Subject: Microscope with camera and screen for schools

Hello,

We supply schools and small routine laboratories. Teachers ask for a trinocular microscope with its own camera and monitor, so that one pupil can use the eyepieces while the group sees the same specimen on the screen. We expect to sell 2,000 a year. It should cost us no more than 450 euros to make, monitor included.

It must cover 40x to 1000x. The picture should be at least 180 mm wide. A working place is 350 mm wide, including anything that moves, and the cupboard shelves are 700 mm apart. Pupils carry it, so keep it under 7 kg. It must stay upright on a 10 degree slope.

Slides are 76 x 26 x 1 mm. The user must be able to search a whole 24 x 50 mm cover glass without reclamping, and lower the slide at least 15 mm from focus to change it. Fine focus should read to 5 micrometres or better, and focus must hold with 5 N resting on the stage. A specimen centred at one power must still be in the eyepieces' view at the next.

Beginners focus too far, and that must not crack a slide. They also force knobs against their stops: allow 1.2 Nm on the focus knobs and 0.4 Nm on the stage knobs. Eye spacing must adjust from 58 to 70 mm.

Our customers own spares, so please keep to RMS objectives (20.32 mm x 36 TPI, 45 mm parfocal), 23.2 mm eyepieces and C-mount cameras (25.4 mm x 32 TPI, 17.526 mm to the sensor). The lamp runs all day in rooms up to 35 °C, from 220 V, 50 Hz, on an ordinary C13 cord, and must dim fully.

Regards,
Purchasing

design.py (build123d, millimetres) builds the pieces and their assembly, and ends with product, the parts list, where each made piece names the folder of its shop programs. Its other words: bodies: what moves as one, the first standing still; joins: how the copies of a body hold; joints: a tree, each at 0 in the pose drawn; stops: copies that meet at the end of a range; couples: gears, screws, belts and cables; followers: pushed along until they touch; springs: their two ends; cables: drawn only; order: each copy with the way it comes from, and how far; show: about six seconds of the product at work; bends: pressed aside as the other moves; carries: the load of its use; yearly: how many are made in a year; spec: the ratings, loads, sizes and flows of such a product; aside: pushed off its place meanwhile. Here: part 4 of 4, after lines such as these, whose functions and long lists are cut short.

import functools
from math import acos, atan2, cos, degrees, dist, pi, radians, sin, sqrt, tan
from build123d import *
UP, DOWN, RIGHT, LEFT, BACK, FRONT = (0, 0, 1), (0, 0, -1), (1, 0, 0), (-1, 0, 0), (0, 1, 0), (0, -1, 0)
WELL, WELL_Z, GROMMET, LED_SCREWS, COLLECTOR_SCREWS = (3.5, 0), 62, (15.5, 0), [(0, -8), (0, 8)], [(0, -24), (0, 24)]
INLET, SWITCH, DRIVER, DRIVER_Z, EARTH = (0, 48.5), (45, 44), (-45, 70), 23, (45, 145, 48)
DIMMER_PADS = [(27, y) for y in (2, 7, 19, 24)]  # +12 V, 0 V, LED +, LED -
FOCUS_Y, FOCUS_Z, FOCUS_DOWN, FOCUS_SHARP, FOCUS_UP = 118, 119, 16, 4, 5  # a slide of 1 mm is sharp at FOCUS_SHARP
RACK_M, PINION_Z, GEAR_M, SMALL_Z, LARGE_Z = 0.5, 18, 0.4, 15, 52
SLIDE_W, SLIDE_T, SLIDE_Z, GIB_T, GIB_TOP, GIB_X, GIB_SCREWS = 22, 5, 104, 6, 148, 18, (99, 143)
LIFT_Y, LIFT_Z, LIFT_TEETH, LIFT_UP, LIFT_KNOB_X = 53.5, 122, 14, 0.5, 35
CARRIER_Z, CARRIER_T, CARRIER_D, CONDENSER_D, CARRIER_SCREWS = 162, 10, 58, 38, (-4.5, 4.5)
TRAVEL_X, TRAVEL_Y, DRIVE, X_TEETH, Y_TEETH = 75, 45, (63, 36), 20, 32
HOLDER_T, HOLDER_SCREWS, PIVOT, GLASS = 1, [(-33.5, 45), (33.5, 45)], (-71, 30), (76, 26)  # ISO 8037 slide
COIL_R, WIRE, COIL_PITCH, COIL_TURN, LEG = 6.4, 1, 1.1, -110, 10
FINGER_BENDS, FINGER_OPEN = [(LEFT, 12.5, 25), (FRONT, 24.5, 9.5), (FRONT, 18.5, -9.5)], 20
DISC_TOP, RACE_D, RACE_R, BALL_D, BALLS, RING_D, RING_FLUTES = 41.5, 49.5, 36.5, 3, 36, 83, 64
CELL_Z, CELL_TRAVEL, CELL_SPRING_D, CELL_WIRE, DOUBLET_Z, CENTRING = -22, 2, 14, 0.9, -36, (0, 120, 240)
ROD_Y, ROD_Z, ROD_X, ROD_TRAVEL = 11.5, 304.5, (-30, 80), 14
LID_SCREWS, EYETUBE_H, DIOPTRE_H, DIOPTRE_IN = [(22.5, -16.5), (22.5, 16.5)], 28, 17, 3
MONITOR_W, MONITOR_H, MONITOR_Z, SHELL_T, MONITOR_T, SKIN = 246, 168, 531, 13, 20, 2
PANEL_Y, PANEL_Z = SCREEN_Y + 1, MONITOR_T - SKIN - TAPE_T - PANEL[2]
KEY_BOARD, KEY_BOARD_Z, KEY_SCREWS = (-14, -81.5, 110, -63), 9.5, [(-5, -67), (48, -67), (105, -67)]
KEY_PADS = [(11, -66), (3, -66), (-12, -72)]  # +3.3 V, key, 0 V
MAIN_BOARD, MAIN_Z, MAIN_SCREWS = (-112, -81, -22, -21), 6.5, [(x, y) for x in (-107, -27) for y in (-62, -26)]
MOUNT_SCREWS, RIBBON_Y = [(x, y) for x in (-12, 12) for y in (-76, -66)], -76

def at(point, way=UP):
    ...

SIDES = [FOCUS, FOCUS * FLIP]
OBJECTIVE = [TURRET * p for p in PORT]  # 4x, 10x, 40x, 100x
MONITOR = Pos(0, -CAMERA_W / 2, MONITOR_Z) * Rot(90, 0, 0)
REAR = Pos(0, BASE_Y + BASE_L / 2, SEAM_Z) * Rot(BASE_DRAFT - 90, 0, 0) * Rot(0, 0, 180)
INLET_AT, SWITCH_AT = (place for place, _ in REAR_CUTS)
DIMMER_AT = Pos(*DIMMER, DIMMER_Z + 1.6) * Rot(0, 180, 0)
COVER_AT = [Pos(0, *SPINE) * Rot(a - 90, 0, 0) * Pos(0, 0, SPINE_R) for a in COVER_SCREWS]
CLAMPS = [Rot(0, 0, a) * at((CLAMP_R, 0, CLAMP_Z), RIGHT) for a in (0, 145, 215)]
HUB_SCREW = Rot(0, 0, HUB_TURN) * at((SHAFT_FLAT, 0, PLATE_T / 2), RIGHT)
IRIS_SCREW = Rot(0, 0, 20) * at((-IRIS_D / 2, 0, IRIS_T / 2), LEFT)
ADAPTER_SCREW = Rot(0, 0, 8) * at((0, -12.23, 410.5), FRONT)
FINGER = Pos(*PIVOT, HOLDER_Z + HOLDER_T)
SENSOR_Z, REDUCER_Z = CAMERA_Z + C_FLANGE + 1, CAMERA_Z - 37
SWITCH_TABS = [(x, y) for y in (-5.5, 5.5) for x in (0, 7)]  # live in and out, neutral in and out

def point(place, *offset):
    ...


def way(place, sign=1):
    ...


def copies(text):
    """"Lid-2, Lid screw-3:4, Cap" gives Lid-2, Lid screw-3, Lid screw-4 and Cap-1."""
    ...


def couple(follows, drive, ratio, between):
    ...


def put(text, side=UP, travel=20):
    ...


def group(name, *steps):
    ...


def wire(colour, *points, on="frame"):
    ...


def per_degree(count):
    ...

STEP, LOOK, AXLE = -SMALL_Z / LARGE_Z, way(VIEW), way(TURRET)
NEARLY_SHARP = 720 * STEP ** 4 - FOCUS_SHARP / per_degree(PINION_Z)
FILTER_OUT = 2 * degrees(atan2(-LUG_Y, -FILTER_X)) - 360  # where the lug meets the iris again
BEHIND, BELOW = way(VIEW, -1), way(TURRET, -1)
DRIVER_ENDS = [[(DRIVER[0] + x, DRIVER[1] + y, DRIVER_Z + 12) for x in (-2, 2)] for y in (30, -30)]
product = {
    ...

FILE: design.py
    "stops": [{"joint": name, "at": end, "between": copies(pair)} for name, ends, pair in (
        ("focus", [-FOCUS_DOWN], "Stage bracket, Base"), ("focus", [FOCUS_UP], "Limit pin, Limit ring"),
        ("condenser", [GIB_TOP - CARRIER_Z], "Carrier, Gib"), ("condenser", [LIFT_UP], "Condenser slide, Stage bed"),
        ("stage", [-TRAVEL_Y / 2, TRAVEL_Y / 2], "Stage, Y stop screw"), ("cross", [-TRAVEL_X / 2, TRAVEL_X / 2], "Cross slide, X stop screw"),
        ("rod", [-ROD_TRAVEL, 0], "Carriage, Detent"), ("filter", [FILTER_OUT, 0], "Filter ring, Iris"), ("finger", [-FINGER_OPEN, 0], "Finger, Stop pin"),
        ("tension", [-360], "Tension ring, Arm"), ("dioptre", [-DIOPTRE_IN * 360 / 0.75], "Dioptre ring, Dioptre base"),
        ("nose 40x", [0], "Lens cell, Sprung barrel"), ("nose 40x", [CELL_TRAVEL], "Lens cell, Stop ring"),
        ("nose 100x", [0], "Oil cell, Sprung barrel-2"), ("nose 100x", [CELL_TRAVEL], "Oil cell, Stop ring-2")) for end in ends],
    "couples": [
        couple("outer planet", "fine", STEP, "Planet wheel-3, Fine pinion"),
        couple("idler", "outer planet", STEP, "Planet wheel-2, Planet pinion-3"),
        couple("inner planet", "idler", STEP, "Planet wheel, Planet pinion-2"),
        couple("gear case", "inner planet", -STEP, "Output wheel, Planet pinion"),
        couple("focus", "coarse", -per_degree(PINION_Z), "Focus rack, Pinion shaft"),
        couple("condenser", "condenser knob", -per_degree(LIFT_TEETH), "Condenser slide, Condenser pinion"),
        couple("stage", "y knob", per_degree(Y_TEETH), "Y rack, Y shaft"),
        couple("cross", "x knob", -per_degree(X_TEETH), "X rack, X shaft"),
    ],
    "followers": [{"joint": "detent", "between": copies("Detent ball, Carriage"), "toward": -1}],
    "bends": [copies("Detent blade, Nosepiece")],

    "springs": [
        {"copy": "Finger spring-1", "from": ["cross", point(FINGER * Rot(0, 0, COIL_TURN), COIL_R, LEG, HOLDER_T + 2.9)], "to": ["finger", point(FINGER * Rot(0, 0, COIL_TURN), COIL_R, -LEG, HOLDER_T + 0.7)]},
        *[{"copy": f"Cell spring-{k}", "from": ["turret", point(OBJECTIVE[k + 1])], "to": [nose, point(OBJECTIVE[k + 1], 0, 0, CELL_Z)]} for k, nose in ((1, "nose 40x"), (2, "nose 100x"))],
    ],
    "cables": [
        *[wire(colour, (point(INLET_AT, x, 3, -32), FRONT), (point(SWITCH_AT, *tab, -20), BACK)) for colour, x, tab in zip(("brown", "blue"), (7, -7), SWITCH_TABS[::2])],
        *[wire(colour, (point(SWITCH_AT, *tab, -20), FRONT), (end, FRONT)) for colour, tab, end in zip(("brown", "blue"), SWITCH_TABS[1::2], DRIVER_ENDS[0])],
        wire("green", (point(INLET_AT, 0, 7, -32), FRONT), (point(at(EARTH, DOWN), 12.25, 0, 0.3), UP)),
        *[wire(colour, (end, FRONT), (point(DIMMER_AT, *pad, 1.6), UP)) for colour, end, pad in zip(("red", "black"), DRIVER_ENDS[1], DIMMER_PADS)],
        *[wire(colour, (point(DIMMER_AT, *pad, 1.6), DOWN), ((GROMMET[0], y, WELL_Z - 7), UP), ((GROMMET[0], y, WELL_Z + 2), UP), ((7, 3 * y, WELL_Z + 1.6), DOWN))
          for colour, y, pad in zip(("red", "black"), (0.9, -0.9), DIMMER_PADS[2:])],
        wire("white", ((0, -6, SENSOR_Z + 1.6), UP), (point(MONITOR, 0, RIBBON_Y, 0), FRONT), (point(MONITOR, 0, RIBBON_Y + 8, 6), UP),
             (point(MONITOR, -9, -52, 12), LEFT), (point(MONITOR, -30, -45, MAIN_Z + 1.6), BACK), on="monitor"),
        *[wire(colour, (point(MONITOR, -25, y, MAIN_Z + 1.6), FRONT), (point(MONITOR, -21, y, SHELL_T), RIGHT), (point(MONITOR, pad[0] - 3, pad[1] + 3, SHELL_T), RIGHT),
               (point(MONITOR, *pad, KEY_BOARD_Z + 1.6), BACK), on="monitor")
          for colour, y, pad in zip(("red", "white", "black"), (-54, -57, -70), KEY_PADS)],
        wire("orange", (point(MONITOR, -67, -25, MAIN_Z + 1.6), FRONT), (point(MONITOR, -67, -5, PANEL_Z), FRONT), on="monitor"),
    ],
    "order": [
        group("disc", put("Turret disc"), put("Detent blade", AXLE), put("Blade screw-1:2", AXLE)),
        group("arm", put("Arm"), put("Rail pin-1:2", FRONT), put("@disc", BELOW), put("Disc screw-1:2", BELOW)),
        # The nosepiece stays in its nest until the arm's disc has shut the balls in and the turret screw is tight
        group("stand", put("Nosepiece"), put("Cage", AXLE), put(f"Ball-1:{BALLS}", AXLE), put("@arm", AXLE),
              put("Turret spring-2", BELOW), put("Turret spring", BELOW), put("Turret washer", BELOW), put("Turret screw", BELOW)),
        # The rail is pushed against its dowels, and the bracket's datum cheek against the runner, while their screws are tightened
        put("@stand"), put("Focus guide, Focus runner", FRONT),
        *[put(f"Rail screw-{span}", FRONT) | {"aside": {"Focus runner-1": [0, 0, z]}} for span, z in (("1:2", 30), ("3:4", -16))],
        # The bushes go in on a stepped mandrel; once the wheel is on, one burnishing rod sizes both in line to 3 H7
        group("pinion", put("Pinion shaft"), put("Fine bearing", LEFT), put("Fine bearing-2", RIGHT), put("Output wheel", RIGHT)),
        group("fine shaft", put("Fine shaft"), put("Fine pinion", RIGHT, 35)),
        *[group(f"planet {k}", put(f"Planet pinion-{k}"), put(f"Planet wheel-{k}", RIGHT)) for k in (1, 2, 3)],
        group("gear plate", put("Gear plate"), put("Planet pin", RIGHT, 25)),
        group("focus drive", put("Sleeve"), put("@gear plate", LEFT, 110), put("@pinion", RIGHT, 110),
              *[put(f"@planet {k}", RIGHT) for k in (1, 2, 3)], put("@fine shaft", RIGHT, 160), put("Coarse knob", RIGHT, 50), put("Knob screw-1:3", LEFT),
              *[put(name, LEFT, 135) for name in ("Brake washer", "Tension spring-2", "Tension spring", "Tension ring")]),
        put("@focus drive", RIGHT, 125), put("Sleeve screw", BACK), put("Limit ring", LEFT, 65), put("Limit lever"),
        group("left knob", put("Knob hub"), put("Hub screw", way(SIDES[1] * HUB_SCREW), 25), put("Coarse knob-2", LEFT), put("Knob screw-4:6", RIGHT)), put("@left knob", LEFT, 50),
        put("Thrust washer", RIGHT), put("Fine knob", RIGHT), put("Friction washer", LEFT), put("Fine knob-2", LEFT), put("Fine knob screw-1:2", BACK),
        group("bracket", put("Stage bracket"), put("Limit pin", LEFT, 10), put("Focus rack", BACK), put("Focus rack screw-1:2", FRONT, 65)),
        put("@bracket", FRONT, 30), put("Runner screw-1:4", FRONT, 50),
        put("Condenser pinion", RIGHT, 75), put("Pinion spring", LEFT, 25), put("Pinion washer", LEFT, 25), put("Condenser knob", LEFT, 25),
        group("carrier", put("Condenser slide"), put("Carrier", FRONT), put("Carrier screw-1:2", BACK)), put("@carrier", FRONT),
        put("Gib-1:2", FRONT), put("Gib screw-1:4", FRONT),
        group("stage", put("Stage bed"), put("Y rack", DOWN), put("Y rack screw-1:3", DOWN)), put("@stage", UP, 12), put("Bed screw-1:4"),
        group("cross slide", put("Cross slide"), put("X rack", DOWN), put("X rack screw-1:2")),
        group("stage top", put("Stage"), put("@cross slide", RIGHT, 120), *[put(f"{name}-3:4", BACK) for name in ("Pad", "Pad spring", "Pad screw")], put("Vernier")),
        put("@stage top", FRONT, 160), *[put(f"{name}-1:2", LEFT, 30) for name in ("Pad", "Pad spring", "Pad screw")], put("Y stop screw-1:2", DOWN),
        group("stage drive", put("Drive block"), put("Drive sleeve", UP, 40), put("Y shaft", UP, 65), put("X shaft", UP, 80), put("Y knob", DOWN, 40), put("X knob", DOWN)),
        put("@stage drive", DOWN), put("Block screw, X stop screw", DOWN, 25),
        group("condenser", put("Condenser barrel"), put("Condenser top lens", DOWN, 45), put("Condenser lens", DOWN, 30), put("Iris, Iris lever", DOWN), put("Iris screw", way(IRIS_SCREW)),
              put("Filter ring", DOWN), put("Friction washer-2", DOWN), put("Filter screw", DOWN)),
        put("@condenser", DOWN, 42), put("Condenser screw", LEFT),
        group("holder", put("Holder"), put("Stop pin"), put("Finger"), put("Spring pin"), put("Finger spring"), put("Finger cap"), put("Finger screw", DOWN)), put("@holder", UP, 5), put("Thumbscrew-1:2"),
        group("foot", put("Base"), put("Grommet"), put("LED"), put("LED screw-1:2"), put("Collector"), put("Diffuser"), put("Collector lens"), put("Collector screw-1:2", DOWN)),
        put("@foot", DOWN, 30), put("Arm bolt-1:4", DOWN),
        put("Mains inlet", way(REAR), 35), put("Inlet screw-1:2", way(REAR)), put("Inlet nut-1:2", way(REAR, -1), 8),
        put("Switch, Rocker", way(REAR), 25), put("Earth tag", DOWN), put("Earth washer", DOWN), put("Earth screw", DOWN),
        group("dimmer", put("Dimmer board"), put("Potentiometer, Potentiometer shaft", DOWN)), put("@dimmer", DOWN), put("Dimmer screw-1:3", DOWN), put("Dimmer wheel", DOWN),
        group("tray", put("Tray"), put("LED driver"), put("Driver screw-1:2")), put("@tray", DOWN, 30), put("Rubber foot-1:4, Foot washer-1:4", DOWN), put("Foot screw-1:4", DOWN, 35),
        put("Arm cover", BACK), *[put(f"Cover screw-{k + 1}", way(p)) for k, p in enumerate(COVER_AT)],
        group("4x", put("Barrel 4x"), put("Objective doublet", way(OBJECTIVE[0])), put("Grip band", way(OBJECTIVE[0], -1))),
        group("10x", put("Barrel 10x"), put("Objective doublet-2", way(OBJECTIVE[1]), 30), put("Small doublet", way(OBJECTIVE[1], -1)), put("Grip band-2", way(OBJECTIVE[1], -1), 25)),
        # Each doublet is centred to its front lens in the bare cell, and its cement sets before the barrel covers the centring holes
        *[group(name, group(f"{name} cell", put(nose), put(front, way(p, -1)), put(f"Small doublet-{k + 1}", way(p), 45)),
                put(f"Sprung barrel-{k}"), put(f"Grip band-{k + 2}", way(p, -1), 25), put(f"@{name} cell", way(p), 50), put(f"Cell spring-{k}", way(p), 30), put(f"Stop ring-{k}", way(p)))
          for name, k, p, nose, front in (("40x", 1, OBJECTIVE[2], "Lens cell", "Front lens"), ("100x", 2, OBJECTIVE[3], "Oil cell", "Oil lens"))],
        *[put(f"@{name}", way(p, -1), 6) for name, p in zip(("4x", "10x", "40x", "100x"), OBJECTIVE)],
        group("carriage", put("Carriage"), put("Camera prism, Viewing prism")), group("bush", put("Hinge bush"), put("Tube lens", BEHIND)),
        group("head", put("Head housing"), put("@carriage", DOWN, 35), put("Pull rod", RIGHT, 70), put("Rod knob", RIGHT), put("Rod screw", DOWN), put("Relay lens", DOWN),
              put("Head plate", DOWN), put("Head plate screw-1:3", DOWN), put("Detent, Detent ball", DOWN),
              put("@bush", LOOK), put("Bush screw-1:3", LOOK), put("Left housing", LOOK), *[put(f"Hinge spring-{k}", LOOK, 55) for k in (1, 2)],
              put("Hinge nut", LOOK, 55), put("Splitter prism", LOOK, 50),
              put("Hinge bush-2", LOOK, 35), put("Bush screw-4:6", LOOK, 35), put("Right housing", LOOK, 60), *[put(f"Hinge spring-{k}", LOOK, 25) for k in (3, 4)], put("Hinge nut-2", LOOK, 25),
              put("Rhomboid prism", LOOK), put("Lid-1:2", LOOK), put("Lid screw-1:4", LOOK), put("Cap", LOOK), put("Dioptre base, Eyetube", LOOK), put("Dioptre ring", LOOK), put("Photo tube"),
              put("Reducing lens", UP, 35)),
        put("@head"), put("Head screw", RIGHT), *[put(f"Seat screw-{k}", way(CLAMPS[k]), 13) for k in (1, 2)],
        *[step for k in (1, 2) for step in (group(f"eyepiece {k}", put(f"Eyepiece-{k}"), put(f"Field lens-{k}", BEHIND, 30), put(f"Eye lens-{k}", LOOK)), put(f"@eyepiece {k}", LOOK, 25))],
        group("bezel", put("Bezel"), put("Panel tape", BACK), put("LCD panel, Keypad", BACK)),
        group("main board", put("Main board"), put("Supply socket", DOWN)),
        group("monitor", put("Camera block"), put("Sensor board", UP, 30), put("Sensor screw-1:2", UP, 30), put("Camera cap"), put("Adapter", DOWN), put("Back shell", FRONT),
              put("Backbone", FRONT), put("Mount screw-1:4", FRONT), put("Backbone screw-1:2", BACK), put("Backbone nut-1:2", FRONT),
              put("@main board", FRONT), put("Key board", FRONT), put("Board screw-1:7", FRONT), put("@bezel", FRONT), put("Shell screw-1:4", BACK)),
        put("@monitor"), put("Thumbscrew-3", way(ADAPTER_SCREW)),
    ],
    "show": [
        {"move": {"switch": 20, "dimmer": 90}, "light": True, "seconds": 0.6},
        {"move": {"x knob": 300, "y knob": 100}, "seconds": 1},
        {"move": {"x knob": 0, "y knob": 0, "left eye": 12, "right eye": -24}, "seconds": 1},
        {"move": {"coarse": 150}, "seconds": 0.8},
        {"move": {"turret": 90}, "seconds": 1},
        {"move": {"coarse": NEARLY_SHARP, "rod": -ROD_TRAVEL}, "seconds": 1},
        {"move": {"fine": -720, "coarse": NEARLY_SHARP - 720 * STEP ** 4}, "seconds": 1},
    ],
    "carries": [{"on": ["Stage-1"], "newtons": 5}],
    "spec": {"size": [MONITOR_W, None, 615], "volts": 220, "watts": 5,
             "loads": [{"joint": name, "newton_metres": hand} for name, hand in (("coarse", 1.5), ("x knob", 0.5), ("y knob", 0.6))],
             "work": [{"drive": "coarse", "by": "hand", "out": "focus", "travel": FOCUS_UP + FOCUS_DOWN, "newtons": 5},
                      {"drive": "fine", "by": "finger", "out": "gear case", "travel": 360 * STEP ** 4, "newtons": 20 * RACK_M * PINION_Z / 2},
                      {"drive": "x knob", "by": "finger", "out": "cross", "travel": TRAVEL_X, "newtons": 1},
                      {"drive": "y knob", "by": "finger", "out": "stage", "travel": TRAVEL_Y, "newtons": 1}]},
}
